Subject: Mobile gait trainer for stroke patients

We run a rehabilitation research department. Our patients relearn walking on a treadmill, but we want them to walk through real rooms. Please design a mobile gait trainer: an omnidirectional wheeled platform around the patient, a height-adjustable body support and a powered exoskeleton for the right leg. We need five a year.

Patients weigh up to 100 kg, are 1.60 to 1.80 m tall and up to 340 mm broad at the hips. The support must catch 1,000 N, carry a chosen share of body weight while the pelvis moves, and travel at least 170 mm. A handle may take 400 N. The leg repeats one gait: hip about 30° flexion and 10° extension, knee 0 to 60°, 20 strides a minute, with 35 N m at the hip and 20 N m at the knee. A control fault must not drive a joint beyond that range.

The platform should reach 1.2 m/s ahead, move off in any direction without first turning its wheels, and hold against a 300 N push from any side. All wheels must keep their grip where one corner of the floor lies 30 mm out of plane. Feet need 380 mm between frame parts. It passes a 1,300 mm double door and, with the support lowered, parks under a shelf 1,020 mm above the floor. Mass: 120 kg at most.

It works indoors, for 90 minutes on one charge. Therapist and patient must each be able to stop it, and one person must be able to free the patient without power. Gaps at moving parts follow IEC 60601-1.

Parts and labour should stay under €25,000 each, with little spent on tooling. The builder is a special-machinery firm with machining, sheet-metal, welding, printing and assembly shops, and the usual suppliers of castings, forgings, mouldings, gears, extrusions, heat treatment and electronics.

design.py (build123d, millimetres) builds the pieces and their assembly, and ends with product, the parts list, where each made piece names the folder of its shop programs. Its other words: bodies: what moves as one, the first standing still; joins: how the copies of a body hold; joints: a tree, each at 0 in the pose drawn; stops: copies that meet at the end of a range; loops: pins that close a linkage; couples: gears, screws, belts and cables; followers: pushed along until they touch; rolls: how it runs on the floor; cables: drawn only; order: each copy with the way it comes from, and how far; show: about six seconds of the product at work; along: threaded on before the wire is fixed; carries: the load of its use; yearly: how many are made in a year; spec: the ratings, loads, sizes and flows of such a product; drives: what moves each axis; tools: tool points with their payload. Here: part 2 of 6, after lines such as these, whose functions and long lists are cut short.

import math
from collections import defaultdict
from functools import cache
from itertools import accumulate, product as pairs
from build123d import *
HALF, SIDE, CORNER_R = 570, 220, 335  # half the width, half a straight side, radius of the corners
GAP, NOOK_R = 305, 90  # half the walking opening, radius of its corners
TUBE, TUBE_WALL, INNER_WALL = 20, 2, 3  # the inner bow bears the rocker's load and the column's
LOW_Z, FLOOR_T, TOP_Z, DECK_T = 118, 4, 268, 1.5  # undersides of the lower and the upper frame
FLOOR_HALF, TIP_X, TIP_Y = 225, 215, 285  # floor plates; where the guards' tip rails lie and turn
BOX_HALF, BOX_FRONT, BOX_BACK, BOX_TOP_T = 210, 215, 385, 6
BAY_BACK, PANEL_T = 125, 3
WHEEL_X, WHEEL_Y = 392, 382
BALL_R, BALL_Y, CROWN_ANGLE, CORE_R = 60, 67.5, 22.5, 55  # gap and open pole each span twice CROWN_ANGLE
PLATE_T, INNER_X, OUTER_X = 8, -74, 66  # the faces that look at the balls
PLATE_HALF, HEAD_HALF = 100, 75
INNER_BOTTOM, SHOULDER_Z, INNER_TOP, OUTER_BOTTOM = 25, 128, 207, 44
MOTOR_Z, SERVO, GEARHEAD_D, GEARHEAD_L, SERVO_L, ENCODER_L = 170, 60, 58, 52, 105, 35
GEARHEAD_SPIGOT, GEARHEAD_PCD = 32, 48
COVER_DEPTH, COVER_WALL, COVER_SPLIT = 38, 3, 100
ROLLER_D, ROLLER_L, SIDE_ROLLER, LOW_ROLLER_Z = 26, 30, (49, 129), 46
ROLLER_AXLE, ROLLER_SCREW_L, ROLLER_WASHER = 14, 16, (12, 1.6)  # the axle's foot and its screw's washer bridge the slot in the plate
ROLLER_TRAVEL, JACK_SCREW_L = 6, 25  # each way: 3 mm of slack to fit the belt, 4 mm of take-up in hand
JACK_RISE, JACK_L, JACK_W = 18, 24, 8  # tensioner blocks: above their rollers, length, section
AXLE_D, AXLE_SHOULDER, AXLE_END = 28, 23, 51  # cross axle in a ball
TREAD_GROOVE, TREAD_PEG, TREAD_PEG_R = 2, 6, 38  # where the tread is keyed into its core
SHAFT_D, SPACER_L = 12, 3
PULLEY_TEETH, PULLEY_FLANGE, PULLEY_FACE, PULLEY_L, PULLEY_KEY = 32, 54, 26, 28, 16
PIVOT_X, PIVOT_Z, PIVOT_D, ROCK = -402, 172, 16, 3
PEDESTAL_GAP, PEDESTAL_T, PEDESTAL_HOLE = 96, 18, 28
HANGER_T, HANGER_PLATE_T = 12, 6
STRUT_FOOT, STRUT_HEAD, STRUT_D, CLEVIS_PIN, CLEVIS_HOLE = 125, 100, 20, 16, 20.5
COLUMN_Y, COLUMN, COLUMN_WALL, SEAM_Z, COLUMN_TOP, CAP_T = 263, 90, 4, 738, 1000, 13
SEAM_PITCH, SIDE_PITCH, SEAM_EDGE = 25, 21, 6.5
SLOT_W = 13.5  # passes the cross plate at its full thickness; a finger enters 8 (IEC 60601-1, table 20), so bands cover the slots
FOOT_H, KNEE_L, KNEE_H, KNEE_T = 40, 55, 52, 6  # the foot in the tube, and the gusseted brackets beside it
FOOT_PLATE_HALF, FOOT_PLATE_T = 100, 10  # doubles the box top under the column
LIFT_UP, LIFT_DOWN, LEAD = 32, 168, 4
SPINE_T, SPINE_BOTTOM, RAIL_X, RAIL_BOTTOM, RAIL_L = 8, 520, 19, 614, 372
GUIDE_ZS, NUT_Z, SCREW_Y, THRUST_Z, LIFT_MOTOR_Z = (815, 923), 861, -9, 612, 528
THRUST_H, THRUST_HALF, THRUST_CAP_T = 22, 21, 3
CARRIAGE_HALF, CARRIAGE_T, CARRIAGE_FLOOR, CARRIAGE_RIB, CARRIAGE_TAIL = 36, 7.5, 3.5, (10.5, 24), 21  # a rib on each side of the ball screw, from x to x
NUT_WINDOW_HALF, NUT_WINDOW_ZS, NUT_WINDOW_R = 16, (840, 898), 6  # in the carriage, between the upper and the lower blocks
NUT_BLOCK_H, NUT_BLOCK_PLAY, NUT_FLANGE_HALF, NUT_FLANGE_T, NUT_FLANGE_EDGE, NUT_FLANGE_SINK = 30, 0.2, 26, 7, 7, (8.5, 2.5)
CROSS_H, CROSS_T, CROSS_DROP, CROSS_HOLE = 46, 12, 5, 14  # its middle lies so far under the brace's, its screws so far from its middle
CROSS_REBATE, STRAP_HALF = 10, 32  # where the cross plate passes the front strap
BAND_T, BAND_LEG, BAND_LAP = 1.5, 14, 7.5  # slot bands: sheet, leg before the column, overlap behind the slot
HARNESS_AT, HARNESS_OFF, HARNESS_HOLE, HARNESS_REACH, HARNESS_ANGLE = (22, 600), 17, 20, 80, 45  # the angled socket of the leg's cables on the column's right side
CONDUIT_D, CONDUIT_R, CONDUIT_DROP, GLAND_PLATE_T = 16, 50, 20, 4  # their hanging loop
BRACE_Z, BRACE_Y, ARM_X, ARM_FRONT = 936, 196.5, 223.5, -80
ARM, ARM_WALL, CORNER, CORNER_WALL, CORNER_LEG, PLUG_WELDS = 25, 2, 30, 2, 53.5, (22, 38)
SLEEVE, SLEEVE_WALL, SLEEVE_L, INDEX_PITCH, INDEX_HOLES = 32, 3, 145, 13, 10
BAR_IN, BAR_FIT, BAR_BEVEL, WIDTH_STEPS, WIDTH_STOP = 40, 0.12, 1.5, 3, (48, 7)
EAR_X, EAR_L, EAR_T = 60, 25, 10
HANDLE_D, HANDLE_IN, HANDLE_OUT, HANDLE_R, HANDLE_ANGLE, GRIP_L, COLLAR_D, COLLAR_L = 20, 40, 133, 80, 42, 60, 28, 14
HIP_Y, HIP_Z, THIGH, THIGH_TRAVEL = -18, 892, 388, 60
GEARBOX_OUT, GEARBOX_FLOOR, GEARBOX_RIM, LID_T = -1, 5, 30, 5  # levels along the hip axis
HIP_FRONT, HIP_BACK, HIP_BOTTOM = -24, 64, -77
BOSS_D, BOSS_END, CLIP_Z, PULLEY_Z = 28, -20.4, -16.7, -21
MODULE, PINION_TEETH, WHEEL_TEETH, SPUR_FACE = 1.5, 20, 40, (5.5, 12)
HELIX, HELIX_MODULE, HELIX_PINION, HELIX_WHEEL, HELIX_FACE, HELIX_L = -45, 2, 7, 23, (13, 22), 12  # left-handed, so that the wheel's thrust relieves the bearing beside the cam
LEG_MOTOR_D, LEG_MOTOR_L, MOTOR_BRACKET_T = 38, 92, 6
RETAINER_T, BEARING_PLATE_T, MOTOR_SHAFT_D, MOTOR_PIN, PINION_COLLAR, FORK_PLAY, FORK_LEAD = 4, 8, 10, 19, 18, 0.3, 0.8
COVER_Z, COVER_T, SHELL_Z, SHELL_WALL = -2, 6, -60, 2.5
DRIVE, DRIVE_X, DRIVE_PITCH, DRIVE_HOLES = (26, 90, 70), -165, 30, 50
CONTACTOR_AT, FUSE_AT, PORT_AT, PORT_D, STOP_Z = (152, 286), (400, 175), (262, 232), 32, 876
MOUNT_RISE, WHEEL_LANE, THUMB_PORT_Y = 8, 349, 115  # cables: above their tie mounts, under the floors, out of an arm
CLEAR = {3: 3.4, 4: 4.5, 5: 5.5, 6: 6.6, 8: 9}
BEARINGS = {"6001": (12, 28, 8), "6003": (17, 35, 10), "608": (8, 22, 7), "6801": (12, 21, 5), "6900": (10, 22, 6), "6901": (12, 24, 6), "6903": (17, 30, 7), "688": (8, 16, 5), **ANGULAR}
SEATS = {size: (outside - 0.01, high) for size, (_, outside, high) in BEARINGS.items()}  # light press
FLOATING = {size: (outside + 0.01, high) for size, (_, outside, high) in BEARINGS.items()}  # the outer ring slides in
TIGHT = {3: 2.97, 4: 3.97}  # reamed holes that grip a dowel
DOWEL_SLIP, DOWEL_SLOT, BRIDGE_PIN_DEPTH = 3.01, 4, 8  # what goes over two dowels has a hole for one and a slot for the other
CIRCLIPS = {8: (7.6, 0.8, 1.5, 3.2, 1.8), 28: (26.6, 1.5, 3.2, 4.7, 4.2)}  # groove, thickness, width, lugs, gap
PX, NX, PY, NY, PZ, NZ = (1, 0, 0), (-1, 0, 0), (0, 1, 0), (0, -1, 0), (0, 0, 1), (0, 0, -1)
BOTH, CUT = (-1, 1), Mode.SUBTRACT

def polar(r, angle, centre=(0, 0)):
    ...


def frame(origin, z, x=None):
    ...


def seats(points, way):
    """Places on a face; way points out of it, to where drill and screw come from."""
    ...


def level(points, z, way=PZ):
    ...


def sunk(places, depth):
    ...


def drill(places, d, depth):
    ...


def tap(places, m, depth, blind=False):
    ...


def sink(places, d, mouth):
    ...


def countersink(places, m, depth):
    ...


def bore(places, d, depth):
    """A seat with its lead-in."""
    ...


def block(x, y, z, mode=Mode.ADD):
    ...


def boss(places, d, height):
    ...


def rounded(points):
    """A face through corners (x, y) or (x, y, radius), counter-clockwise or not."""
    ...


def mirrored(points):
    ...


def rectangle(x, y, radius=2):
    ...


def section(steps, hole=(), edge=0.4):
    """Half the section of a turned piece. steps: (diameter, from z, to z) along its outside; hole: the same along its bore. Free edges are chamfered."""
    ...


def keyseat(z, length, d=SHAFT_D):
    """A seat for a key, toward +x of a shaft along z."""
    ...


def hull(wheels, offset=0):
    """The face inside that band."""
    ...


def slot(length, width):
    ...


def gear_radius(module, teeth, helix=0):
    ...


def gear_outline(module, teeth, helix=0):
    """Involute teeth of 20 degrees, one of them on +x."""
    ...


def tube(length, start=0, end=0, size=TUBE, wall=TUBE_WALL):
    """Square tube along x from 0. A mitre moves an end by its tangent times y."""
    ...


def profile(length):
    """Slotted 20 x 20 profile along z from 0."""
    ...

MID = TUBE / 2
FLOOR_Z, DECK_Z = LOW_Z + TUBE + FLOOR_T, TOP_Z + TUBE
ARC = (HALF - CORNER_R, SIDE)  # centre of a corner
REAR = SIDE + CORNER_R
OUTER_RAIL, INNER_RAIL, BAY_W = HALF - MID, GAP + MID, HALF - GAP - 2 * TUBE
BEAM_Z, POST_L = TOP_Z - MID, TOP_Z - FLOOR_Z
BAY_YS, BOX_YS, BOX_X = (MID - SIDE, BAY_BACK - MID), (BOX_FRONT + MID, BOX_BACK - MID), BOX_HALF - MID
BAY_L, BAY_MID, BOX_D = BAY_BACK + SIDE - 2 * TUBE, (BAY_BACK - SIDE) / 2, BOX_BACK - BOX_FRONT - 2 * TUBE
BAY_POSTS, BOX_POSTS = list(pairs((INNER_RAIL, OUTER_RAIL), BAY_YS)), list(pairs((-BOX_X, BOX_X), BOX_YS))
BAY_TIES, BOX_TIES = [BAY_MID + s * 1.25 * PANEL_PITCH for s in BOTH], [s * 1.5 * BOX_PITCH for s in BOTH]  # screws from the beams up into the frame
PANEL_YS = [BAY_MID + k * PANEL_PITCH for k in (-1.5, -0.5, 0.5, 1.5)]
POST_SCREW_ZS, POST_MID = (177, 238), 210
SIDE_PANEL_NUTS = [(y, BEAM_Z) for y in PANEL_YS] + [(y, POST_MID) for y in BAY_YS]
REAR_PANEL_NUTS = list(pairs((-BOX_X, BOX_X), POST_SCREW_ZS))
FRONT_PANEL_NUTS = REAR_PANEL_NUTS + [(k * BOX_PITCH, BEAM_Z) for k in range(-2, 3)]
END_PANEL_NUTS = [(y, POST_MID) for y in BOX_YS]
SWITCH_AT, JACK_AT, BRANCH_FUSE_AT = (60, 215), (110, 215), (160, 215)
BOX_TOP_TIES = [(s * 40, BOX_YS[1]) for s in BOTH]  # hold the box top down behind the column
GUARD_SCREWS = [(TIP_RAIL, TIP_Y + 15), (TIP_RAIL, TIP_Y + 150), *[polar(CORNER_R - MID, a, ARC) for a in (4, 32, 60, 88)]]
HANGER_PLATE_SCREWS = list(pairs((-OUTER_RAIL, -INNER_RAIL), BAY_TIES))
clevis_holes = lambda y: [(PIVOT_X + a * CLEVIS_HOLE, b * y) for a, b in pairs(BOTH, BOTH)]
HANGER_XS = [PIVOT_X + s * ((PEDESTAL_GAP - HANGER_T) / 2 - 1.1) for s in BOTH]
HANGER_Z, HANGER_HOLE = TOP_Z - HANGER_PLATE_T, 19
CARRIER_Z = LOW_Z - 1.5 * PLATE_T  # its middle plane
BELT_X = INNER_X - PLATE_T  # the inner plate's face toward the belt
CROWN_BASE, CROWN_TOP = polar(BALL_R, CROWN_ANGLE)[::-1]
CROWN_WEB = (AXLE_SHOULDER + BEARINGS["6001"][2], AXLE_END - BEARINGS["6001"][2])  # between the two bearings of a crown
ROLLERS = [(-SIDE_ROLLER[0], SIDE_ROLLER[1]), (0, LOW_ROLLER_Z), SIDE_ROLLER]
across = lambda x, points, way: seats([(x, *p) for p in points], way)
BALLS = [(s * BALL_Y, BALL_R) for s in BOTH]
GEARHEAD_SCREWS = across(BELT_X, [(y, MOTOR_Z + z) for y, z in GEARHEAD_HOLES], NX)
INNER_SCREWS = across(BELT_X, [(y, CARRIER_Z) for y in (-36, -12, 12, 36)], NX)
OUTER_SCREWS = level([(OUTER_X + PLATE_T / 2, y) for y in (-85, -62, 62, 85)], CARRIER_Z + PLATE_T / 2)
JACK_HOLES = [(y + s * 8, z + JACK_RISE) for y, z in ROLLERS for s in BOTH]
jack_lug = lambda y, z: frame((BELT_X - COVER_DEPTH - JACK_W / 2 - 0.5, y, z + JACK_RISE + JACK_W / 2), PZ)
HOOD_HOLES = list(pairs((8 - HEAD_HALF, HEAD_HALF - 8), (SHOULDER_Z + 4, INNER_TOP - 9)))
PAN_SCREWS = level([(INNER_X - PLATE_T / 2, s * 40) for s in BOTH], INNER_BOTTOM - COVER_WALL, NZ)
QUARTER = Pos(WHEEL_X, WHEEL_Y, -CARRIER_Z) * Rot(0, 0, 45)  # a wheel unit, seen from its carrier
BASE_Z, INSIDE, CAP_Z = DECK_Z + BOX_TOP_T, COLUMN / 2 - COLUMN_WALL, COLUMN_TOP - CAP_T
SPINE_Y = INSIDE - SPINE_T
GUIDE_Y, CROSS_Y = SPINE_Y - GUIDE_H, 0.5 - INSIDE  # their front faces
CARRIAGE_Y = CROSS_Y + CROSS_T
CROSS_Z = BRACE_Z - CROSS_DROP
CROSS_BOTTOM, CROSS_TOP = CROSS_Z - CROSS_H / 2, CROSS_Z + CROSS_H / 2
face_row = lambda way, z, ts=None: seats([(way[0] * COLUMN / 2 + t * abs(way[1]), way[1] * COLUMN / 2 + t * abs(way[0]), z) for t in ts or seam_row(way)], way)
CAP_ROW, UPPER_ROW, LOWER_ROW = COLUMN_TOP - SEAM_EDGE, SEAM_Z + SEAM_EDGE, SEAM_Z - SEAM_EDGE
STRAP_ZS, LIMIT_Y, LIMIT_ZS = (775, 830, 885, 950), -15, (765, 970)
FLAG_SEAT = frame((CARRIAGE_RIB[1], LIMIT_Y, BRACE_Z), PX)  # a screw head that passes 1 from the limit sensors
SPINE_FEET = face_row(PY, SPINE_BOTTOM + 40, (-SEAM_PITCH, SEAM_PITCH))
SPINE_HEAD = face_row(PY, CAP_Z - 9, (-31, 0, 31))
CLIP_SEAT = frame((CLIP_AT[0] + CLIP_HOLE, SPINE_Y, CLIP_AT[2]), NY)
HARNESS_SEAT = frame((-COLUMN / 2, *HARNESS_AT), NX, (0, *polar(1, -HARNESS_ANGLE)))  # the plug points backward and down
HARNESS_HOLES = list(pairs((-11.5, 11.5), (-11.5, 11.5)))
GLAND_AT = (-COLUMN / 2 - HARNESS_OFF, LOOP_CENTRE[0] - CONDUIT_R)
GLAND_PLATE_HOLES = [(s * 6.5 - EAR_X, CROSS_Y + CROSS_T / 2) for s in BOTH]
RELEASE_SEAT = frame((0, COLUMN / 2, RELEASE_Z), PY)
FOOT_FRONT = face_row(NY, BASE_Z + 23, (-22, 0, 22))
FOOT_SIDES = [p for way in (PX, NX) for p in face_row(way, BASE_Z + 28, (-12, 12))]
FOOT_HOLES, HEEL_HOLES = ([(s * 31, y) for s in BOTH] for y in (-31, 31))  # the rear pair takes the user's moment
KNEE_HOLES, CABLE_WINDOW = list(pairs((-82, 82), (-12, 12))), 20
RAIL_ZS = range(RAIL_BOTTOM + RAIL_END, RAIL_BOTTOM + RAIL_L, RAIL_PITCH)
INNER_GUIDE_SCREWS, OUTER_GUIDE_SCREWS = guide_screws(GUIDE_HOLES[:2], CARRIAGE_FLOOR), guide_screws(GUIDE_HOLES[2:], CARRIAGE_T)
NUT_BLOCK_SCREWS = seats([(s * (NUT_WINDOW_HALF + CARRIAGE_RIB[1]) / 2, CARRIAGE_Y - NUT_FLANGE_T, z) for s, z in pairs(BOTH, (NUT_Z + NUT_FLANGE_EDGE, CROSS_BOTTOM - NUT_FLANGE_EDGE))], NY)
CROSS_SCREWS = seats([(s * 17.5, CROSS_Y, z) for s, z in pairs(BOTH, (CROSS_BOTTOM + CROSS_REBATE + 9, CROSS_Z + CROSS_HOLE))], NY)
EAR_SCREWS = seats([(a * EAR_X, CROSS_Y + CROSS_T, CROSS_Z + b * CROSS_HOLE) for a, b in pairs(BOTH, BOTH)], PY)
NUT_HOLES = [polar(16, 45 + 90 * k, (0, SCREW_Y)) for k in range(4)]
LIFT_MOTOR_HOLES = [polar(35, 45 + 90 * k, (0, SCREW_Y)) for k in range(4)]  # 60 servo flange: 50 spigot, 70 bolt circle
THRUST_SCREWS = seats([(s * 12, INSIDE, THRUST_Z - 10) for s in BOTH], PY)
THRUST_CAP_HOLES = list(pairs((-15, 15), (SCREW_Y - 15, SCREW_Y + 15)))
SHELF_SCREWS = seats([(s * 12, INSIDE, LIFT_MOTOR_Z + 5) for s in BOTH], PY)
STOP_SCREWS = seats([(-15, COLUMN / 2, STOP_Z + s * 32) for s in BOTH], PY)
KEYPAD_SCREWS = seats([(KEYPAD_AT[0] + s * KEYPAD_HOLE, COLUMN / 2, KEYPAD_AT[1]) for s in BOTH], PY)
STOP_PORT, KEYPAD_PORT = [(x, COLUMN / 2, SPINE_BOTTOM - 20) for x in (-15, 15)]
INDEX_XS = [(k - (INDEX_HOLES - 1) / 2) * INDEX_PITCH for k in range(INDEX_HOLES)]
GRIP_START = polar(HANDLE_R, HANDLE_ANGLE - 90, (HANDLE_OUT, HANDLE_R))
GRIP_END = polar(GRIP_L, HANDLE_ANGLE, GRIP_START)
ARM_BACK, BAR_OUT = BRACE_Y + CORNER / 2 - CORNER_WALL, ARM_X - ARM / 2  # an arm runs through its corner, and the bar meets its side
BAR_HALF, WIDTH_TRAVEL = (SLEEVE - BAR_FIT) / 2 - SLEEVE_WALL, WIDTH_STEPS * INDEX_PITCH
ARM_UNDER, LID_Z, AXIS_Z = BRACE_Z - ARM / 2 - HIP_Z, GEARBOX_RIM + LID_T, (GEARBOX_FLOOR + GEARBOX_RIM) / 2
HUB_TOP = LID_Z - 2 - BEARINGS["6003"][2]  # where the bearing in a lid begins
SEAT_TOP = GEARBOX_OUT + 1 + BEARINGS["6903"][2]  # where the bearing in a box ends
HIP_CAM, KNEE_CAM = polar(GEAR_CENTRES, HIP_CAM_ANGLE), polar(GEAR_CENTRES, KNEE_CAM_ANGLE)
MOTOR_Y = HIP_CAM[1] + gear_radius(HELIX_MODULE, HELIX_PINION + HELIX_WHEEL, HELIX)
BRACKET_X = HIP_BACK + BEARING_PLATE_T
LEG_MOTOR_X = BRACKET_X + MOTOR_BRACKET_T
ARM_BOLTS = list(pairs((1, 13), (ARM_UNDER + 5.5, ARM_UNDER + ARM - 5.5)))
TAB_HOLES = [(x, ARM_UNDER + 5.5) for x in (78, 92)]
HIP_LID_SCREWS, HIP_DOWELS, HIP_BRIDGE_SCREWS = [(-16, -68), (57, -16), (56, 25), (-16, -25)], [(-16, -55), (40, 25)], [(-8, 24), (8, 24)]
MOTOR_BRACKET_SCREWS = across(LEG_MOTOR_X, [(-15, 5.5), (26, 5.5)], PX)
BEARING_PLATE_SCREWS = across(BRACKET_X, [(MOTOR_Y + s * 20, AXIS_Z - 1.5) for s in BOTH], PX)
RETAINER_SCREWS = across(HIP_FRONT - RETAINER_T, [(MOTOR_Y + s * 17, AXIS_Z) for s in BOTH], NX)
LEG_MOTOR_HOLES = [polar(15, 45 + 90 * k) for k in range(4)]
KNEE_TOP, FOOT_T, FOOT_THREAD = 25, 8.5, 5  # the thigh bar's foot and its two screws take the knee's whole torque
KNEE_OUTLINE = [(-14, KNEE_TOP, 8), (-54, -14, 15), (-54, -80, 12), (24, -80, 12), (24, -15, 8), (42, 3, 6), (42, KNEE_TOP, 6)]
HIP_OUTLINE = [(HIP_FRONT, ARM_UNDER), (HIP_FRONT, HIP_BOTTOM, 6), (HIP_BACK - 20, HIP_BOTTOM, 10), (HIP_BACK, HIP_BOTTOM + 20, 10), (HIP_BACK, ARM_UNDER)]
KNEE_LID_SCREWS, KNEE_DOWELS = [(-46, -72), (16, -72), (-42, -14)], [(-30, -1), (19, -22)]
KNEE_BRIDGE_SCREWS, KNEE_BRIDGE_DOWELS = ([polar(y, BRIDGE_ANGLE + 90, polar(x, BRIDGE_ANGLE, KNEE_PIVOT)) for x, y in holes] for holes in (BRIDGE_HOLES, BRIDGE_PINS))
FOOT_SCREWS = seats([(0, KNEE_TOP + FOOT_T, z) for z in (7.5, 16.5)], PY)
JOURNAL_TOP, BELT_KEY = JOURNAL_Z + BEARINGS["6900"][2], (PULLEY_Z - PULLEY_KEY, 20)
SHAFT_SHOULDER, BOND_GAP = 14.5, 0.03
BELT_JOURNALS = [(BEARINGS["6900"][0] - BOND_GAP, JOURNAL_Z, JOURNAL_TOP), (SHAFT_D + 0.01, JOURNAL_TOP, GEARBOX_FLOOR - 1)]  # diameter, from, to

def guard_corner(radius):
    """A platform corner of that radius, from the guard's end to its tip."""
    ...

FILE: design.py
def make_wheel_carrier():
    with BuildPart() as carrier:
        with BuildSketch(Plane.XY.offset(-PLATE_T / 2)):
            add(guard_corner(CORNER_R))
            add(Pos(WHEEL_X, WHEEL_Y) * Rot(0, 0, 45) * rounded([(INNER_X, -HALF), (INNER_X, HALF), (-HALF, HALF), (-HALF, -HALF)]), mode=CUT)
            add(Pos(WHEEL_X, WHEEL_Y) * Rot(0, 0, 45) * rectangle((INNER_X + 18, OUTER_X - 8), (-BALL_Y - 55, BALL_Y + 55), 10), mode=CUT)
            add(rounded([(TIP_X, TIP_Y), (ARC[0], TIP_Y), (ARC[0], REAR), (TIP_X, REAR - TUBE)]))
        extrude(amount=PLATE_T)
        drill(level(GUARD_SCREWS, PLATE_T / 2), CLEAR[6], PLATE_T)
        drill([QUARTER * p for p in OUTER_SCREWS], CLEAR[4], PLATE_T)
        tap([QUARTER * p for p in sunk(INNER_SCREWS, PLATE_T)], 4, 10, blind=True)
    return carrier.part


# ---- Bay and box


def make_post():
    with BuildPart() as post:
        profile(POST_L)
        tap(level([(0, 0)], 0, NZ), 5, 15)
        drill([frame((MID, 0, POST_L - MID), PX), frame((0, MID, POST_L - MID), PY)], 4.5, TUBE)  # for the key, to the beams' screws
    return post.part


def beam(length, ties=()):
    with BuildPart() as rail:
        profile(length)
        tap([frame((0, 0, 0), NZ), frame((0, 0, length), PZ)], 5, 12)
        if ties:
            drill(seats([(MID, 0, length / 2 + t) for t in ties], PX), CLEAR[5], TUBE)
    return rail.part


def make_bay_side_beam():
    return beam(BAY_L, [y - BAY_MID for y in BAY_TIES])


def make_bay_cross_beam():
    return beam(BAY_W)


def make_box_long_beam():
    return beam(2 * (BOX_X - MID), BOX_TIES)


def make_box_cross_beam():
    return beam(BOX_D)


def make_side_panel():
    with BuildPart() as panel:
        extrude(rectangle((-SIDE, BAY_BACK), (FLOOR_Z, DECK_Z), 1), PANEL_T)
        drill(level(SIDE_PANEL_NUTS + [(y, TOP_Z + MID) for y in PANEL_YS], PANEL_T), CLEAR[5], PANEL_T)
    return panel.part


def make_front_panel():
    with BuildPart() as panel:
        extrude(rectangle((-BOX_HALF, BOX_HALF), (FLOOR_Z - FLOOR_T, DECK_Z), 1), PANEL_T)
        drill(level(FRONT_PANEL_NUTS, PANEL_T), CLEAR[5], PANEL_T)
    return panel.part


def make_rear_panel():
    with BuildPart() as panel:
        with BuildSketch():
            add(rectangle((-BOX_HALF, BOX_HALF), (FLOOR_Z, TOP_Z - 0.5), 1))
            with Locations(SWITCH_AT):
                Rectangle(19.2, 12.9, mode=CUT)  # snap-in rocker switch
            with Locations((DRIVE_X + 2.5 * DRIVE_PITCH, POST_MID - 10)), GridLocations(12, 0, 13, 1):
                SlotOverall(60, 5, rotation=90, mode=CUT)  # vents behind the drives
        extrude(amount=PANEL_T)
        drill(level(REAR_PANEL_NUTS, PANEL_T), CLEAR[5], PANEL_T)
        tap(level([JACK_AT], PANEL_T), 8, PANEL_T)  # M8 x 1
        tap(level([BRANCH_FUSE_AT], PANEL_T), 12, PANEL_T)  # M12 x 1
    return panel.part


def make_end_panel():
    with BuildPart() as panel:
        extrude(rectangle((BOX_FRONT, BOX_BACK), (FLOOR_Z + 0.5, TOP_Z - 0.5), 1), PANEL_T)
        drill(level(END_PANEL_NUTS, PANEL_T), CLEAR[5], PANEL_T)
        drill(level([(PORT_AT[0], PORT_AT[1] - 6)], PANEL_T), PORT_D + 8, PANEL_T)
    return panel.part


def make_box_top():
    with BuildPart() as top:
        with BuildSketch():
            add(rectangle((-BOX_HALF, BOX_HALF), (BOX_FRONT - PANEL_T - COLUMN_Y, BOX_BACK - COLUMN_Y)))
            RectangleRounded(2 * CABLE_WINDOW, 2 * CABLE_WINDOW, 8, mode=CUT)
        extrude(amount=BOX_TOP_T)
        drill(level([(x, y - COLUMN_Y) for x, y in BOX_POSTS], BOX_TOP_T), CLEAR[5], BOX_TOP_T)
        countersink(level([(x, y - COLUMN_Y) for x, y in BOX_TOP_TIES], BOX_TOP_T), 5, BOX_TOP_T)
        drill(level(KNEE_HOLES + HEEL_HOLES, BOX_TOP_T), CLEAR[8], BOX_TOP_T)
        countersink(level(FOOT_HOLES, 0, NZ), 6, BOX_TOP_T)
    return top.part


def make_foot_plate():
    """Bolted under the box top, it spans from the tube in front of the column to the one behind."""
    with BuildPart() as plate:
        with BuildSketch():
            add(rectangle((-FOOT_PLATE_HALF, FOOT_PLATE_HALF), (BOX_FRONT + TUBE + 1 - COLUMN_Y, BOX_BACK - TUBE - 1 - COLUMN_Y), 5))
            add(rectangle((-CABLE_WINDOW, CABLE_WINDOW), (-COLUMN, CABLE_WINDOW), 8), mode=CUT)
        extrude(amount=-FOOT_PLATE_T)
        drill(level(KNEE_HOLES + HEEL_HOLES, 0), CLEAR[8], FOOT_PLATE_T)
    return plate.part


# ---- Wheel unit


def make_inner_plate():
    with BuildPart() as plate:
        with BuildSketch(Plane.YZ.offset(BELT_X)):
            add(rounded(mirrored([(PLATE_HALF, INNER_BOTTOM, 5), (PLATE_HALF, SHOULDER_Z, 3), (HEAD_HALF, SHOULDER_Z, 5), (HEAD_HALF, INNER_TOP, 5)])))
            with Locations(*ROLLERS):
                SlotOverall(2 * ROLLER_TRAVEL + CLEAR[6], CLEAR[6], rotation=90, mode=CUT)
        extrude(amount=PLATE_T)
        bore(across(INNER_X, BALLS, PX), *SEATS["6901"])
        drill(across(INNER_X, BALLS, PX), 20, PLATE_T)
        bore(across(INNER_X, [(0, MOTOR_Z)], PX), GEARHEAD_SPIGOT, PLATE_T)
        countersink(GEARHEAD_SCREWS, 5, PLATE_T)
        countersink(INNER_SCREWS, 4, PLATE_T)
        tap(across(INNER_X, JACK_HOLES, PX), 3, PLATE_T)
        drill(across(INNER_X, HOOD_HOLES, PX), 4, PLATE_T)
        tap(sunk(PAN_SCREWS, COVER_WALL), 4, 9, blind=True)
    return plate.part


def make_outer_plate():
    with BuildPart() as plate:
        top = CARRIER_Z - PLATE_T / 2
        extrude(Plane.YZ.offset(OUTER_X) * rounded(mirrored([(PLATE_HALF, OUTER_BOTTOM, 5), (PLATE_HALF, top)])), PLATE_T, dir=PX)
        bore(across(OUTER_X, BALLS, NX), *SEATS["6901"])
        drill(across(OUTER_X, BALLS, NX), 20, PLATE_T)
        tap(sunk(OUTER_SCREWS, PLATE_T), 4, 10, blind=True)
    return plate.part


def make_ball_shaft():
    with BuildPart() as shaft:
        end = BELT_X - 1 - PULLEY_L
        revolve(section([(SHAFT_D, end, INNER_X), (15, INNER_X, -AXLE_D / 2), (13.98, -AXLE_D / 2, OUTER_X), (SHAFT_D, OUTER_X, OUTER_X + PLATE_T - 0.5)]), Axis.Z)
        keyseat(end + PULLEY_L - PULLEY_KEY, 20)
        drill([frame((0, AXLE_D / 2, 0), PY)], TIGHT[4], AXLE_D)
    return shaft.part


def make_cross_axle():
    with BuildPart() as axle:
        barrel, end = CROWN_BASE - 3, AXLE_END - 0.2
        revolve(section([(SHAFT_D, -end, -AXLE_SHOULDER), (16, -AXLE_SHOULDER, -barrel), (AXLE_D, -barrel, barrel), (16, barrel, AXLE_SHOULDER), (SHAFT_D, AXLE_SHOULDER, end)]), Axis.Z)
        tap([frame((0, 0, end), PZ), frame((0, 0, -end), NZ)], 8, 14, blind=True)
        drill([frame((AXLE_D / 2, 0, 0), PX)], 14, AXLE_D)
        drill([frame((0, AXLE_D / 2, 0), PY)], 4, AXLE_D)
    return axle.part


def core_line():
    """The core's outside, from its base to its pole: a land to chuck on, then a sphere."""
    land, pole = 47, 20
    height = lambda r: math.sqrt(CORE_R**2 - r**2)
    return [(land, CROWN_BASE), (land, height(land)), polar(CORE_R, 48), (pole, height(pole))]


def make_crown_core():
    """A bearing goes in from each side, against the web. The tread fills a groove and eight holes."""
    base, land, middle, pole = core_line()
    seat, web, groove = SEATS["6001"][0] / 2, 12, (base[1] + land[1] - TREAD_GROOVE) / 2
    with BuildPart() as core:
        with BuildSketch(Plane.XZ):
            with BuildLine():
                inside = [(seat + 0.5, pole[1]), (seat, pole[1] - 0.5), (seat, CROWN_WEB[1]), (web, CROWN_WEB[1]), (web, CROWN_WEB[0]), (seat, CROWN_WEB[0]), (seat, CROWN_BASE + 0.5), (seat + 0.5, CROWN_BASE)]
                notch = [(base[0] - r * TREAD_GROOVE, groove + z * TREAD_GROOVE) for r, z in ((0, 0), (1, 0), (1, 1), (0, 1))]
                Polyline(pole, *inside, base, *notch, land)
                ThreePointArc(land, middle, pole)
            make_face()
        revolve(axis=Axis.Z)
        drill(level([polar(TREAD_PEG_R, 45 * (k + 0.5)) for k in range(8)], CROWN_BASE, NZ), TREAD_PEG, CORE_R)
    return core.part


def make_crown_tread():
    pole, rim, lip = core_line()[3], polar(BALL_R, CROWN_ANGLE), polar(BALL_R, 90 - CROWN_ANGLE)
    with BuildPart() as tread:
        with BuildSketch(Plane.XZ):
            with BuildLine():
                Polyline(lip, (pole[0] + 0.5, lip[1]), pole, (pole[0], CROWN_BASE), rim)
                ThreePointArc(rim, polar(BALL_R, 45), lip)
            make_face()
        revolve(axis=Axis.Z)
        add(make_crown_core(), mode=CUT)
    return tread.part


def make_crown_spacer():
    with BuildPart() as spacer:
        revolve(section([(16, *CROWN_WEB)], [(SHAFT_D + 0.1, *CROWN_WEB)], 0.3), Axis.Z)
    return spacer.part


def make_shaft_spacer():
    with BuildPart() as spacer:
        revolve(section([(14.8, 0, SPACER_L)], [(SHAFT_D + 0.1, 0, SPACER_L)], 0.2), Axis.Z)
    return spacer.part


def make_roller_axle():
    with BuildPart() as axle:
        revolve(section([(ROLLER_AXLE - 0.05, 0, ROLLER_L + 0.4), (ROLLER_AXLE + 3, ROLLER_L + 0.4, COVER_DEPTH - COVER_WALL - 0.5), (6, COVER_DEPTH - COVER_WALL - 0.5, COVER_DEPTH + JACK_W)]), Axis.Z)
        tap([frame((0, 0, 0), NZ)], 6, 11, blind=True)
    return axle.part


def make_belt_roller():
    with BuildPart() as roller:
        revolve(section([(ROLLER_D, 0.2, ROLLER_L + 0.2)], [(ROLLER_AXLE + 0.1, 0.2, ROLLER_L + 0.2)]), Axis.Z)
    return roller.part


def make_jack_block():
    with BuildPart() as jack:
        extrude(rectangle((-JACK_L / 2, JACK_L / 2), (-JACK_W / 2, JACK_W / 2), 1), JACK_W)
        drill(level([(s * 8, 0) for s in BOTH], JACK_W), CLEAR[3], JACK_W)
        tap([frame((0, JACK_W / 2, JACK_W / 2), PY)], 4, JACK_W)
    return jack.part


def cover_lugs(rollers, open_below):
    """On the back of a belt cover: for each roller, a slot for its axle and a lug for its jack screw."""
    back, reach = BELT_X - COVER_DEPTH, ROLLER_TRAVEL + 3
    for y, z in rollers:
        low = (COVER_SPLIT if open_below else z) - reach
        extrude(Plane.YZ.offset(back) * Pos(y, (low + z + reach) / 2) * Rot(0, 0, 90) * slot(z + reach - low, 7), COVER_WALL, dir=PX, mode=CUT)
        extrude(Plane.YZ.offset(back) * rectangle((y - JACK_L / 2, y + JACK_L / 2), (z + JACK_RISE - JACK_W / 2, z + JACK_RISE + JACK_W / 2), 1.5), JACK_W + 1, dir=NX)
        drill([jack_lug(y, z)], 5, JACK_W)  # for a heat-set insert


def make_belt_hood():
    with BuildPart() as hood:
        outline = lambda wall: rounded(mirrored([(HEAD_HALF - wall, COVER_SPLIT + 0.3 - wall), (HEAD_HALF - wall, INNER_TOP - 1 - wall, 6 - wall)]))
        extrude(Plane.YZ.offset(BELT_X) * outline(0), COVER_DEPTH, dir=NX)
        fillet(hood.faces().sort_by(Axis.X)[0].edges().sort_by(Axis.Z)[1:], 2.5)
        extrude(Plane.YZ.offset(BELT_X) * outline(COVER_WALL), COVER_DEPTH - COVER_WALL, dir=NX, mode=CUT)
        for y, z in HOOD_HOLES:
            block((BELT_X, BELT_X - COVER_DEPTH + 1), (y - math.copysign(4, y), y + math.copysign(7, y)), (z - 4, z + 6))
        drill(across(BELT_X, HOOD_HOLES, PX), 2.8, 14)
        cover_lugs(ROLLERS[::2], True)
    return hood.part


def make_belt_pan():
    with BuildPart() as pan:
        bottom = INNER_BOTTOM - COVER_WALL
        extrude(Plane.YZ.offset(BELT_X) * rounded(mirrored([(PLATE_HALF, bottom, 7), (PLATE_HALF, COVER_SPLIT)])), COVER_DEPTH, dir=NX)
        room = [(PLATE_HALF - COVER_WALL, INNER_BOTTOM, 4), (PLATE_HALF - COVER_WALL, COVER_SPLIT - COVER_WALL), (HEAD_HALF - COVER_WALL, COVER_SPLIT - COVER_WALL), (HEAD_HALF - COVER_WALL, COVER_SPLIT)]
        extrude(Plane.YZ.offset(BELT_X) * rounded(mirrored(room)), COVER_DEPTH - COVER_WALL, dir=NX, mode=CUT)
        block((BELT_X, INNER_X + 2), (-50, 50), (bottom, INNER_BOTTOM))
        drill(PAN_SCREWS, CLEAR[4], COVER_WALL)
        cover_lugs(ROLLERS[1:2], False)
    return pan.part


# ---- Suspension


def make_pedestal():
    with BuildPart() as pedestal:
        rise = PIVOT_Z - FLOOR_Z
        extrude(Plane.YZ * rounded(mirrored([(37, 0), (37, 8, 1), (17, 8, 4), (17, rise + 16, 8)])), PEDESTAL_T / 2, both=True)
        bore([frame((PEDESTAL_T / 2, 0, rise), PX)], PIVOT_D, PEDESTAL_T)
        drill(level([(0, s * PEDESTAL_HOLE) for s in BOTH], 8), CLEAR[6], 8)
        tap(level([(0, 0)], rise + 16), 5, 16)
    return pedestal.part


def make_hanger():
    with BuildPart() as hanger:
        top = HANGER_Z - PIVOT_Z
        with BuildSketch(Plane.YZ.offset(-HANGER_T / 2)):
            add(rounded(mirrored([(16, -16, 14), (16, 20, 20), (29, top - 10, 20), (29, top)])))
            add(rounded([(0, 16, 3.5), (15, top - 20, 3.5), (-15, top - 20, 3.5)]), mode=CUT)
        extrude(amount=HANGER_T)
        bore([frame((HANGER_T / 2, 0, 0), PX)], PIVOT_D + 2, HANGER_T)
        tap(level([(0, s * HANGER_HOLE) for s in BOTH], top), 6, 12, blind=True)
    return hanger.part


def make_hanger_plate():
    with BuildPart() as plate:
        extrude(rectangle((-HALF + 2, -GAP - 1), (4 - SIDE, BAY_BACK), 4), HANGER_PLATE_T)
        drill(level(HANGER_PLATE_SCREWS, HANGER_PLATE_T), CLEAR[5], HANGER_PLATE_T)
        countersink(level(pairs(HANGER_XS, (-HANGER_HOLE, HANGER_HOLE)), HANGER_PLATE_T), 6, HANGER_PLATE_T)
        tap(level(clevis_holes(STRUT_HEAD), HANGER_PLATE_T), 5, HANGER_PLATE_T)
    return plate.part


def make_pivot_shaft():
    with BuildPart() as shaft:
        half = PEDESTAL_GAP / 2 + PEDESTAL_T - 2
        revolve(section([(PIVOT_D - 0.04, -half, half)], edge=0.8), Axis.Z)
    return shaft.part


def make_clevis():
    with BuildPart() as clevis:
        extrude(rectangle((-27, 27), (-9, 9), 3), 5)
        for x in (-11, 5):
            extrude(Plane.YZ.offset(x) * rounded(mirrored([(9, 4), (9, CLEVIS_PIN + 8, 3)])), 6, dir=PX)
        drill(level([(s * CLEVIS_HOLE, 0) for s in BOTH], 5), CLEAR[5], 5)
        drill([frame((11, 0, CLEVIS_PIN), PX)], 6, 6)
        tap([frame((-5, 0, CLEVIS_PIN), PX)], 5, 6)
    return clevis.part

# ---- Column and lift


def make_column_tube():
    with BuildPart() as column:
        extrude(Plane.XY.offset(BASE_Z) * Face(Wire.make_rect(COLUMN, COLUMN), [Wire.make_rect(2 * INSIDE, 2 * INSIDE)]), SEAM_Z - BASE_Z, dir=PZ)
        countersink([p for way in (PX, NX, PY, NY) for p in face_row(way, LOWER_ROW)] + SPINE_FEET + FOOT_FRONT, 4, COLUMN_WALL)
        drill(FOOT_SIDES, CLEAR[8], COLUMN_WALL)
        drill(seats([STOP_PORT, KEYPAD_PORT], PY), 12, COLUMN_WALL)
        tap([RELEASE_SEAT], 12, COLUMN_WALL)  # M12 x 1
        drill([HARNESS_SEAT], HARNESS_HOLE, COLUMN_WALL)
        tap([HARNESS_SEAT * p for p in level(HARNESS_HOLES, 0)], 3, COLUMN_WALL)
    return column.part


def make_column_foot():
    with BuildPart() as foot:
        with BuildSketch(Plane.XY.offset(BASE_Z)):
            RectangleRounded(2 * INSIDE - 0.2, 2 * INSIDE - 0.2, 3)
            RectangleRounded(2 * CABLE_WINDOW, 2 * CABLE_WINDOW, 8, mode=CUT)
        extrude(amount=FOOT_H)
        tap(sunk(FOOT_FRONT, COLUMN_WALL + 0.1), 4, 10, blind=True)
        tap(sunk(FOOT_SIDES, COLUMN_WALL + 0.1), 8, 12.5, blind=True)
        tap(level(FOOT_HOLES, BASE_Z, NZ), 6, 12, blind=True)
        tap(level(HEEL_HOLES, BASE_Z, NZ), 8, 16.5, blind=True)
    return foot.part


def make_column_bracket():
    with BuildPart() as bracket:
        half = COLUMN / 2 - 1
        extrude(Plane.XZ * rounded([(0, 0), (KNEE_L, 0), (KNEE_L, 11), (KNEE_T, KNEE_H), (0, KNEE_H)]), half, both=True)
        extrude(Plane.XY.offset(KNEE_T) * rectangle((KNEE_T, 2 * KNEE_L), (5 - half, half - 5), 8), KNEE_H, mode=CUT)
        drill([Pos(-COLUMN / 2, 0, -BASE_Z) * p for p in sunk(FOOT_SIDES[:2], -KNEE_T)], CLEAR[8], KNEE_T)
        drill(level([(x - COLUMN / 2, y) for x, y in KNEE_HOLES[2:]], KNEE_T), CLEAR[8], KNEE_T)
    return bracket.part


def make_casing_front():
    with BuildPart() as plate:
        block((-COLUMN / 2, COLUMN / 2), (-COLUMN / 2, -INSIDE), (SEAM_Z, COLUMN_TOP))
        countersink(face_row(NY, UPPER_ROW) + face_row(NY, CAP_ROW), 4, COLUMN_WALL)
    return plate.part


def make_casing_back():
    with BuildPart() as plate:
        block((-COLUMN / 2, COLUMN / 2), (INSIDE, COLUMN / 2), (SEAM_Z, COLUMN_TOP))
        countersink(face_row(PY, UPPER_ROW) + face_row(PY, CAP_ROW) + SPINE_HEAD, 4, COLUMN_WALL)
        drill(STOP_SCREWS + KEYPAD_SCREWS, CLEAR[4], COLUMN_WALL)
    return plate.part


def casing_side(way):
    with BuildPart() as plate:
        block((way[0] * INSIDE, way[0] * COLUMN / 2), (SLOT_W - INSIDE, INSIDE), (SEAM_Z, COLUMN_TOP))
        countersink(face_row(way, UPPER_ROW) + face_row(way, CAP_ROW), 4, COLUMN_WALL)
        countersink([p for z in STRAP_ZS for p in face_row(way, z, (0,))], 3, COLUMN_WALL)
    return plate.part


def make_casing_left():
    return casing_side(PX)


def make_casing_right():
    return casing_side(NX)


def make_column_cap():
    with BuildPart() as cap:
        extrude(Plane.XY.offset(CAP_Z) * rectangle((-INSIDE, INSIDE), (-INSIDE, INSIDE), 1), CAP_T)
        tap(sunk([p for way in (PX, NX, PY, NY) for p in face_row(way, CAP_ROW)], COLUMN_WALL), 4, 9.5, blind=True)
        bore(level([(0, SCREW_Y)], CAP_Z, NZ), *FLOATING["688"])
        drill(level([(0, SCREW_Y)], CAP_Z, NZ), 13, 8)
        drill(level([(0, SCREW_Y)], COLUMN_TOP), 5.5, CAP_T)  # for the key that lowers the lift by hand
        drill(level([(s * 22, SCREW_Y - 3) for s in BOTH], COLUMN_TOP), 6.5, CAP_T)  # to oil the lift
    return cap.part


def make_side_strap():
    with BuildPart() as strap:
        half = 7 - LIMIT_Y
        outline = [(SIDE_PITCH + 5.5, LOWER_ROW - 6), (SIDE_PITCH + 5.5, UPPER_ROW + 5), (half, UPPER_ROW + 5, 2), (half, CAP_Z - 5, 2)]
        extrude(Plane.YZ.offset(INSIDE - COLUMN_WALL) * rounded(mirrored(outline)), COLUMN_WALL, dir=PX)
        tap(sunk(face_row(PX, LOWER_ROW) + face_row(PX, UPPER_ROW), COLUMN_WALL), 4, COLUMN_WALL)
        tap(sunk([p for z in STRAP_ZS for p in face_row(PX, z, (0,))], COLUMN_WALL), 3, COLUMN_WALL)
        tap(sunk([p for z in LIMIT_ZS for p in face_row(PX, z, (LIMIT_Y, -LIMIT_Y))], COLUMN_WALL), 3, COLUMN_WALL)  # it takes the sensors either way round
    return strap.part


def make_front_strap():
    with BuildPart() as strap:
        block((-STRAP_HALF, STRAP_HALF), (-INSIDE, COLUMN_WALL - INSIDE), (LOWER_ROW - 6, UPPER_ROW + 5))
        tap(sunk(face_row(NY, LOWER_ROW) + face_row(NY, UPPER_ROW), COLUMN_WALL), 4, COLUMN_WALL)
    return strap.part


def make_lift_spine():
    with BuildPart() as spine:
        block((1 - INSIDE, INSIDE - 1), (SPINE_Y, INSIDE), (SPINE_BOTTOM, CAP_Z))
        tap(sunk(face_row(PY, LOWER_ROW) + face_row(PY, UPPER_ROW) + SPINE_FEET + SPINE_HEAD + STOP_SCREWS + KEYPAD_SCREWS, COLUMN_WALL) + [CLIP_SEAT], 4, SPINE_T)
        tap(seats([(s * RAIL_X, INSIDE, z) for s in BOTH for z in RAIL_ZS], PY), 4, SPINE_T)
        countersink(THRUST_SCREWS + SHELF_SCREWS, 5, SPINE_T)
    return spine.part


def make_thrust_block():
    """Holds two angular contact bearings, back to back."""
    with BuildPart() as thrust:
        extrude(Plane.XY.offset(THRUST_Z) * rectangle((-THRUST_HALF, THRUST_HALF), (SCREW_Y - THRUST_HALF, SPINE_Y)), THRUST_H, dir=NZ)
        bore(level([(0, SCREW_Y)], THRUST_Z), SEATS["7200"][0], 2 * BEARINGS["7200"][2])
        drill(level([(0, SCREW_Y)], THRUST_Z), 24, THRUST_H)
        tap(sunk(THRUST_SCREWS, SPINE_T), 5, 14, blind=True)
        tap(level(THRUST_CAP_HOLES, THRUST_Z), 4, 8.5, blind=True)
    return thrust.part


def make_thrust_cap():
    with BuildPart() as cap:
        extrude(Plane.XY.offset(THRUST_Z) * rectangle((-THRUST_HALF, THRUST_HALF), (SCREW_Y - THRUST_HALF, SCREW_Y + THRUST_HALF)), THRUST_CAP_T)
        drill(level([(0, SCREW_Y)], THRUST_Z, NZ), 24, THRUST_CAP_T)
        countersink(level(THRUST_CAP_HOLES, THRUST_Z + THRUST_CAP_T), 4, THRUST_CAP_T)
    return cap.part


def make_motor_shelf():
    with BuildPart() as shelf:
        extrude(Plane.XY.offset(LIFT_MOTOR_Z) * rectangle((-SERVO / 2, SERVO / 2), (SCREW_Y - SERVO / 2 - 1, SPINE_Y)), 10)
        bore(level([(0, SCREW_Y)], LIFT_MOTOR_Z, NZ), 50, 10)
        drill(level(LIFT_MOTOR_HOLES, LIFT_MOTOR_Z, NZ), CLEAR[5], 10)
        tap(sunk(SHELF_SCREWS, SPINE_T), 5, 14, blind=True)
    return shelf.part


def make_lock_spacer():
    with BuildPart() as spacer:
        revolve(section([(14.5, 0, 5)], [(10.1, 0, 5)], 0.3), Axis.Z)
    return spacer.part


def make_carriage_plate():
    """Its two ribs lead the brace's moment from the cross plate to the lower blocks."""
    with BuildPart() as plate:
        height = (GUIDE_ZS[0] - CARRIAGE_TAIL, CROSS_TOP)
        inner, outer = CARRIAGE_RIB
        block((-CARRIAGE_HALF, CARRIAGE_HALF), (GUIDE_Y - CARRIAGE_T, GUIDE_Y), height)
        block((-outer, outer), (CARRIAGE_Y, GUIDE_Y), height)
        block((-inner, inner), (CARRIAGE_Y, GUIDE_Y - CARRIAGE_FLOOR), height, mode=CUT)
        extrude(Plane.XZ * rectangle((-NUT_WINDOW_HALF, NUT_WINDOW_HALF), NUT_WINDOW_ZS, NUT_WINDOW_R), INSIDE, both=True, mode=CUT)
        drill(INNER_GUIDE_SCREWS + OUTER_GUIDE_SCREWS, CLEAR[4], CARRIAGE_T)
        tap(sunk(CROSS_SCREWS, CROSS_T), 6, 15.5, blind=True)
        tap(sunk(NUT_BLOCK_SCREWS, NUT_FLANGE_T), 4, 10.5, blind=True)
        tap([FLAG_SEAT], 4, 9.5, blind=True)
    return plate.part


def make_nut_block():
    """It reaches through the carriage's window, and the cross plate stands on its flange."""
    with BuildPart() as housing:
        half = NUT_WINDOW_HALF - NUT_BLOCK_PLAY
        block((-NUT_FLANGE_HALF, NUT_FLANGE_HALF), (CARRIAGE_Y - NUT_FLANGE_T, CARRIAGE_Y), (NUT_Z, CROSS_BOTTOM))
        block((-half, half), (CARRIAGE_Y, SCREW_Y + 20), (NUT_Z, NUT_Z + NUT_BLOCK_H))
        bore(level([(0, SCREW_Y)], NUT_Z, NZ), 24, NUT_BLOCK_H)  # ball nut 12 x 4
        tap(level(NUT_HOLES, NUT_Z, NZ), 4, 12, blind=True)
        drill(NUT_BLOCK_SCREWS, CLEAR[4], NUT_FLANGE_T)
        drill(NUT_BLOCK_SCREWS, *NUT_FLANGE_SINK)
    return housing.part


def make_cross_plate():
    """It keeps its full thickness in the slots, where the user's moment twists it."""
    with BuildPart() as plate:
        block((-SLEEVE_L / 2, SLEEVE_L / 2), (CROSS_Y, CARRIAGE_Y), (CROSS_BOTTOM, CROSS_TOP))
        extrude(Pos(0, CROSS_Y - 2, CROSS_BOTTOM) * slot(2 * STRAP_HALF + 11, 2 * COLUMN_WALL + 4), CROSS_REBATE, dir=PZ, mode=CUT)
        drill(CROSS_SCREWS, CLEAR[6], CROSS_T)
        sink(CROSS_SCREWS, CLEAR[6], 2.24 * 6 + 2)  # the heads lie 1 deep
        drill(EAR_SCREWS, CLEAR[8], CROSS_T)
        tap(level(GLAND_PLATE_HOLES, CROSS_BOTTOM, NZ), 3, 7, blind=True)
    return plate.part


def make_gland_plate():
    """Holds the moving end of the conduit beside the column."""
    with BuildPart() as plate:
        extrude(Plane.XY.offset(CROSS_BOTTOM) * rectangle((GLAND_AT[0] - 13, GLAND_AT[0] + 14), (CROSS_Y + 0.5, GLAND_AT[1] + 13), 4), GLAND_PLATE_T, dir=NZ)
        drill(level([GLAND_AT], CROSS_BOTTOM), 16.3, GLAND_PLATE_T)  # gland M16 x 1.5
        drill(level(GLAND_PLATE_HOLES, CROSS_BOTTOM), CLEAR[3], GLAND_PLATE_T)
    return plate.part


# ---- Body support


def make_brace_sleeve():
    with BuildPart() as sleeve:
        tube(SLEEVE_L, size=SLEEVE, wall=SLEEVE_WALL)
        drill(level([(SLEEVE_L / 2 + x, 0) for x in INDEX_XS], SLEEVE / 2), 6.2, SLEEVE)
        tap(level([(SLEEVE_L / 2 + s * WIDTH_STOP[0], s * WIDTH_STOP[1]) for s in BOTH], -SLEEVE / 2, NZ), 4, SLEEVE / 2)  # for the bars' stops
    return sleeve.part


def make_sleeve_ear():
    with BuildPart() as ear:
        extrude(rectangle((-EAR_L / 2, EAR_L / 2), (-CROSS_H / 2, CROSS_H / 2), 1), EAR_T)
        tap(level([(0, s * CROSS_HOLE) for s in BOTH], EAR_T), 8, EAR_T)
    return ear.part


def make_slot_band():
    """An angle round a front corner of the column, from the middle of the cross plate. It covers the slot at every height of the lift; the right one is turned over."""
    with BuildPart() as band:
        half, gap = COLUMN_TOP + LIFT_DOWN - CROSS_Z, CROSS_H / 2 + 0.5
        outside, front, back = EAR_X - EAR_L / 2, CROSS_Y - 0.5, SLOT_W - INSIDE + BAND_LAP
        inside = outside - BAND_T
        extrude(rounded([(outside - BAND_LEG, -outside), (outside, -outside, BAND_T + 1), (outside, 0), (inside, 0), (inside, -inside, 1), (outside - BAND_LEG, -inside)]), 2 * half, both=True)
        outline = [(-COLUMN, -half), (back, -half, 6), (back, -gap), (front, -gap), (front, gap), (back, gap), (back, half, 6), (-COLUMN, half)]
        extrude(Plane.YZ * rounded(outline), COLUMN, both=True, mode=Mode.INTERSECT)
    return band.part


def bar_outline():
    return [(BAR_IN, BAR_BEVEL - BAR_HALF), (BAR_IN + BAR_BEVEL, -BAR_HALF), (BAR_OUT, -BAR_HALF), (BAR_OUT, BAR_HALF), (BAR_IN + BAR_BEVEL, BAR_HALF), (BAR_IN, BAR_HALF - BAR_BEVEL)]


def make_width_bar():
    """From the sleeve's middle. It is solid and milled to suit the sleeve's bore, so that its square takes the arm's twist and the pin stays free."""
    with BuildPart() as bar:
        with BuildSketch(Plane.XY.offset(-BAR_HALF)):
            add(rounded(bar_outline()))
        extrude(amount=2 * BAR_HALF)
        for face in (-1, 0):
            chamfer(bar.faces().sort_by(Axis.Z)[face].edges(), BAR_BEVEL)  # clear of the tubes' inside corners, and a lead-in
        drill(level([(INDEX_XS[-1], 0)], BAR_HALF), CLEAR[6], SLEEVE)
        extrude(Pos(WIDTH_STOP[0] + WIDTH_TRAVEL / 2, WIDTH_STOP[1], -BAR_HALF) * slot(WIDTH_TRAVEL + 4.05, 4.4), 3.6, dir=PZ, mode=CUT)  # for the stop screw
    return bar.part


def make_brace_corner():
    """Half a corner: a mitred sleeve, along x from where bar and arm would meet, with holes for plug welds."""
    with BuildPart() as corner:
        tube(CORNER_LEG, 45, size=CORNER, wall=CORNER_WALL)
        drill(level([(x, 0) for x in PLUG_WELDS], CORNER / 2), 5, CORNER)
    return corner.part


def make_arm():
    with BuildPart() as arm:
        length = ARM_BACK - ARM_FRONT
        tube(length, size=ARM, wall=ARM_WALL)
        side = lambda holes: seats([(HIP_Y + x - ARM_FRONT, ARM / 2, HIP_Z + y - BRACE_Z) for x, y in holes], PY)
        drill(side(ARM_BOLTS), CLEAR[4], ARM)
        tap(side(TAB_HOLES), 4, ARM)
        drill(level([(THUMB_PORT_Y - ARM_FRONT, 0)], -ARM / 2, NZ), 7, ARM / 2)  # for the cable of the thumb stop
    return arm.part


def make_handle_collar():
    with BuildPart() as collar:
        revolve(section([(COLLAR_D, 0, COLLAR_L)], [(HANDLE_D + 0.2, 0, COLLAR_L)], 1), Axis.Z)
        drill([frame((COLLAR_D / 2, 0, COLLAR_L - 6), PX)], TIGHT[4], COLLAR_D)
    return collar.part


def make_handle():
    with BuildPart() as handle:
        with BuildLine(Plane.XZ) as path:
            Line((-HANDLE_IN, 0), (HANDLE_OUT, 0))
            JernArc((HANDLE_OUT, 0), (1, 0), HANDLE_R, HANDLE_ANGLE)
            Line(GRIP_START, GRIP_END)
        with BuildSketch(Plane.YZ.offset(-HANDLE_IN)):
            Circle(HANDLE_D / 2)
            Circle(HANDLE_D / 2 - 2, mode=CUT)
        sweep(path=path.line)
        drill([frame((COLLAR_L - 6, HANDLE_D / 2, 0), PY)], 4, HANDLE_D)
    return handle.part


# ---- Leg: gearboxes


def slot_ends(dowels):
    """The centres of the second dowel's slot, which points at the first."""
    (x0, y0), (x1, y1) = dowels
    return [polar(s * (DOWEL_SLOT - DOWEL_SLIP) / 2, math.degrees(math.atan2(y1 - y0, x1 - x0)), (x1, y1)) for s in BOTH]


def hole_and_slot(dowels, z, depth):
    """From that level upward. The hole places a piece, and the slot keeps it from turning."""
    drill(level(dowels[:1], z, NZ), DOWEL_SLIP, depth)
    extrude(Plane.XY.offset(z) * hull([(*end, DOWEL_SLIP / 2) for end in slot_ends(dowels)]), depth, dir=PZ, mode=CUT)


def gearbox(outline, cam, room, lid_screws, dowels):
    """What the hip's and the knee's gearbox share: the room for a pair of spur gears, the boss of the belt shaft, the cam shaft's outer seat, the lid's holes."""
    extrude(Plane.XY.offset(GEARBOX_OUT) * rounded(outline), GEARBOX_RIM - GEARBOX_OUT)
    boss(level([(0, 0)], GEARBOX_OUT, NZ), BOSS_D + 6, GEARBOX_OUT - COVER_Z - 0.2)
    groove, thick = CIRCLIPS[BOSS_D][:2]
    boss(level([(0, 0)], GEARBOX_OUT, NZ), BOSS_D - 0.04, GEARBOX_OUT - BOSS_END)
    with Locations((0, 0, CLIP_Z)):
        add(Solid.make_cylinder(BOSS_D, thick + 0.1, Plane.XY.offset(-thick - 0.1)) - Solid.make_cylinder(groove / 2, thick + 0.1, Plane.XY.offset(-thick - 0.1)), mode=CUT)
    drill(level([(0, 0)], GEARBOX_RIM), 2 * gear_radius(MODULE, PINION_TEETH) + 5, GEARBOX_RIM - GEARBOX_FLOOR)
    drill(level([cam], GEARBOX_RIM), room, GEARBOX_RIM - GEARBOX_FLOOR)
    (seat, high), deep = SEATS["6801"], GEARBOX_FLOOR - PULLEY_Z - SPACER_L
    drill(level([(0, 0)], GEARBOX_FLOOR), seat, deep)
    bore(level([(0, 0)], GEARBOX_FLOOR), FLOATING["6801"][0], deep - high)  # the bearing at the pulley is fixed, the one at the pinion floats
    drill(level([(0, 0)], GEARBOX_FLOOR), 18, GEARBOX_FLOOR - BOSS_END)
    boss(level([cam], GEARBOX_FLOOR), BEARINGS["6903"][1] + 6, SEAT_TOP - GEARBOX_FLOOR)
    bore(level([cam], SEAT_TOP), *SEATS["6903"])
    drill(level([cam], SEAT_TOP), 26, SEAT_TOP - GEARBOX_OUT)
    tap(level(lid_screws, GEARBOX_RIM), 3, 7, blind=True)
    drill(level(dowels, GEARBOX_RIM), TIGHT[3], 7)
    drill(level(dowels, GEARBOX_RIM), 2.9, 8)


def lid(outline, cam, lid_screws, dowels, bridge_screws):
    extrude(Plane.XY.offset(GEARBOX_RIM) * rounded(outline), LID_T)
    boss(level([cam], GEARBOX_RIM, NZ), BEARINGS["6003"][1] + 7, GEARBOX_RIM - HUB_TOP)
    bore(level([cam], HUB_TOP, NZ), *SEATS["6003"])
    drill(level([cam], LID_Z), 30, LID_T)
    countersink(level(lid_screws, LID_Z), 3, LID_T)
    hole_and_slot(dowels, GEARBOX_RIM, LID_T)
    drill(level(bridge_screws, LID_Z), CLEAR[4], LID_T)


def cheek():
    return [(28, ARM_UNDER, 4), (28, ARM_UNDER + ARM, 2), (-18, ARM_UNDER + ARM, 2), (-18, ARM_UNDER, 4)]


def fork_lead(z, side):
    """The lead-in along the top of a cheek whose inner face lies at z, with the metal on that side of it."""
    top = ARM_UNDER + ARM
    extrude(Plane.YZ * rounded([(top - FORK_LEAD, z), (top, z), (top, z + side * FORK_LEAD)]), HIP_BACK, both=True, mode=CUT)


def make_hip_box():
    with BuildPart() as box:
        gearbox(HIP_OUTLINE, HIP_CAM, round(2 * gear_radius(HELIX_MODULE, HELIX_WHEEL, HELIX) + 6), HIP_LID_SCREWS, HIP_DOWELS)
        extrude(Plane.XY.offset(GEARBOX_OUT) * rounded([(HIP_FRONT, 20), (HIP_BACK, 20), (HIP_BACK, ARM_UNDER), *cheek(), (HIP_FRONT, ARM_UNDER)]), GEARBOX_FLOOR - FORK_PLAY - GEARBOX_OUT)
        fork_lead(GEARBOX_FLOOR - FORK_PLAY, -1)
        extrude(Plane.XY.offset(GEARBOX_FLOOR) * rectangle((HIP_FRONT + 6, 2 * HIP_BACK), (MOTOR_Y - 12.7, MOTOR_Y + 12.7), 4.5), GEARBOX_RIM, mode=CUT)  # for the helical pinion
        drill([frame((HIP_FRONT, MOTOR_Y, AXIS_Z), NX)], *SEATS["708"])
        tap(sunk(RETAINER_SCREWS, RETAINER_T), 4, 7.5, blind=True)
        tap(level(ARM_BOLTS, GEARBOX_FLOOR), 4, GEARBOX_FLOOR - GEARBOX_OUT)
        tap(level(HIP_BRIDGE_SCREWS, GEARBOX_RIM), 4, 9, blind=True)
        tap(sunk(MOTOR_BRACKET_SCREWS, LEG_MOTOR_X - HIP_BACK), 4, 7.5, blind=True)
        tap(sunk(BEARING_PLATE_SCREWS, BEARING_PLATE_T), 4, 9.2, blind=True)
    return box.part


def make_hip_lid():
    with BuildPart() as plate:
        lid(HIP_OUTLINE + cheek(), HIP_CAM, HIP_LID_SCREWS, HIP_DOWELS, HIP_BRIDGE_SCREWS + ARM_BOLTS)
        fork_lead(GEARBOX_RIM, 1)
    return plate.part


def make_bearing_retainer():
    """Takes the helical pinion's thrust to the front, through its bearing."""
    with BuildPart() as plate:
        extrude(Plane.YZ.offset(HIP_FRONT) * rectangle((MOTOR_Y - 23, MOTOR_Y + 23), (GEARBOX_FLOOR, GEARBOX_RIM)), RETAINER_T, dir=NX)
        drill([frame((HIP_FRONT, MOTOR_Y, AXIS_Z), PX)], 17, RETAINER_T)
        countersink(RETAINER_SCREWS, 4, RETAINER_T)
    return plate.part


def make_bearing_plate():
    """Carries the helical pinion's rear bearing, and keeps its thrust and side load off the gearhead."""
    with BuildPart() as plate:
        block((HIP_BACK, BRACKET_X), (-21, ARM_UNDER - 0.3), (0, LID_Z))
        bore([frame((HIP_BACK, MOTOR_Y, AXIS_Z), NX)], *SEATS["71902"])
        drill([frame((HIP_BACK, MOTOR_Y, AXIS_Z), NX)], 24, BEARING_PLATE_T)
        drill(sunk(MOTOR_BRACKET_SCREWS, MOTOR_BRACKET_T), CLEAR[4], BEARING_PLATE_T)
        countersink(BEARING_PLATE_SCREWS, 4, BEARING_PLATE_T)
    return plate.part


def make_knee_box():
    with BuildPart() as box:
        gearbox(KNEE_OUTLINE, KNEE_CAM, 2 * gear_radius(MODULE, WHEEL_TEETH) + 6, KNEE_LID_SCREWS, KNEE_DOWELS)
        tap(level(KNEE_BRIDGE_SCREWS, GEARBOX_RIM), 4, 9, blind=True)
        tap(sunk(FOOT_SCREWS, FOOT_T), FOOT_THREAD, KNEE_TOP - 15)
    return box.part


def make_knee_lid():
    with BuildPart() as plate:
        lid(KNEE_OUTLINE, KNEE_CAM, KNEE_LID_SCREWS, KNEE_DOWELS, KNEE_BRIDGE_SCREWS)
        drill(level(KNEE_BRIDGE_DOWELS, LID_Z), TIGHT[3], LID_T)
    return plate.part


def make_motor_bracket():
    with BuildPart() as bracket:
        block((BRACKET_X, LEG_MOTOR_X), (-21, ARM_UNDER - 0.3), (0, LID_Z))
        extrude(Plane.XY.offset(GEARBOX_RIM) * rounded([(BRACKET_X, 15), (LEG_MOTOR_X, 15), (LEG_MOTOR_X, 25, 5), (98, 25, 2), (98, ARM_UNDER + 12, 2), (BRACKET_X, ARM_UNDER + 12, 2)]), LID_T)
        bore([frame((LEG_MOTOR_X, MOTOR_Y, AXIS_Z), PX)], 20, MOTOR_BRACKET_T)
        countersink(across(BRACKET_X, [(MOTOR_Y + y, AXIS_Z + z) for y, z in LEG_MOTOR_HOLES], NX), 3, MOTOR_BRACKET_T)
        drill(MOTOR_BRACKET_SCREWS, CLEAR[4], MOTOR_BRACKET_T)
        drill(level(TAB_HOLES, LID_Z), CLEAR[4], LID_T)
    return bracket.part


def make_belt_shaft():
    with BuildPart() as shaft:
        revolve(section([*BELT_JOURNALS, (SHAFT_SHOULDER, GEARBOX_FLOOR - 1, SPUR_FACE[0] + 1)]), Axis.Z)
        extrude(Plane.XY.offset(SPUR_FACE[0]) * gear_outline(MODULE, PINION_TEETH), SPUR_FACE[1] - SPUR_FACE[0])
        keyseat(*BELT_KEY)
    return shaft.part
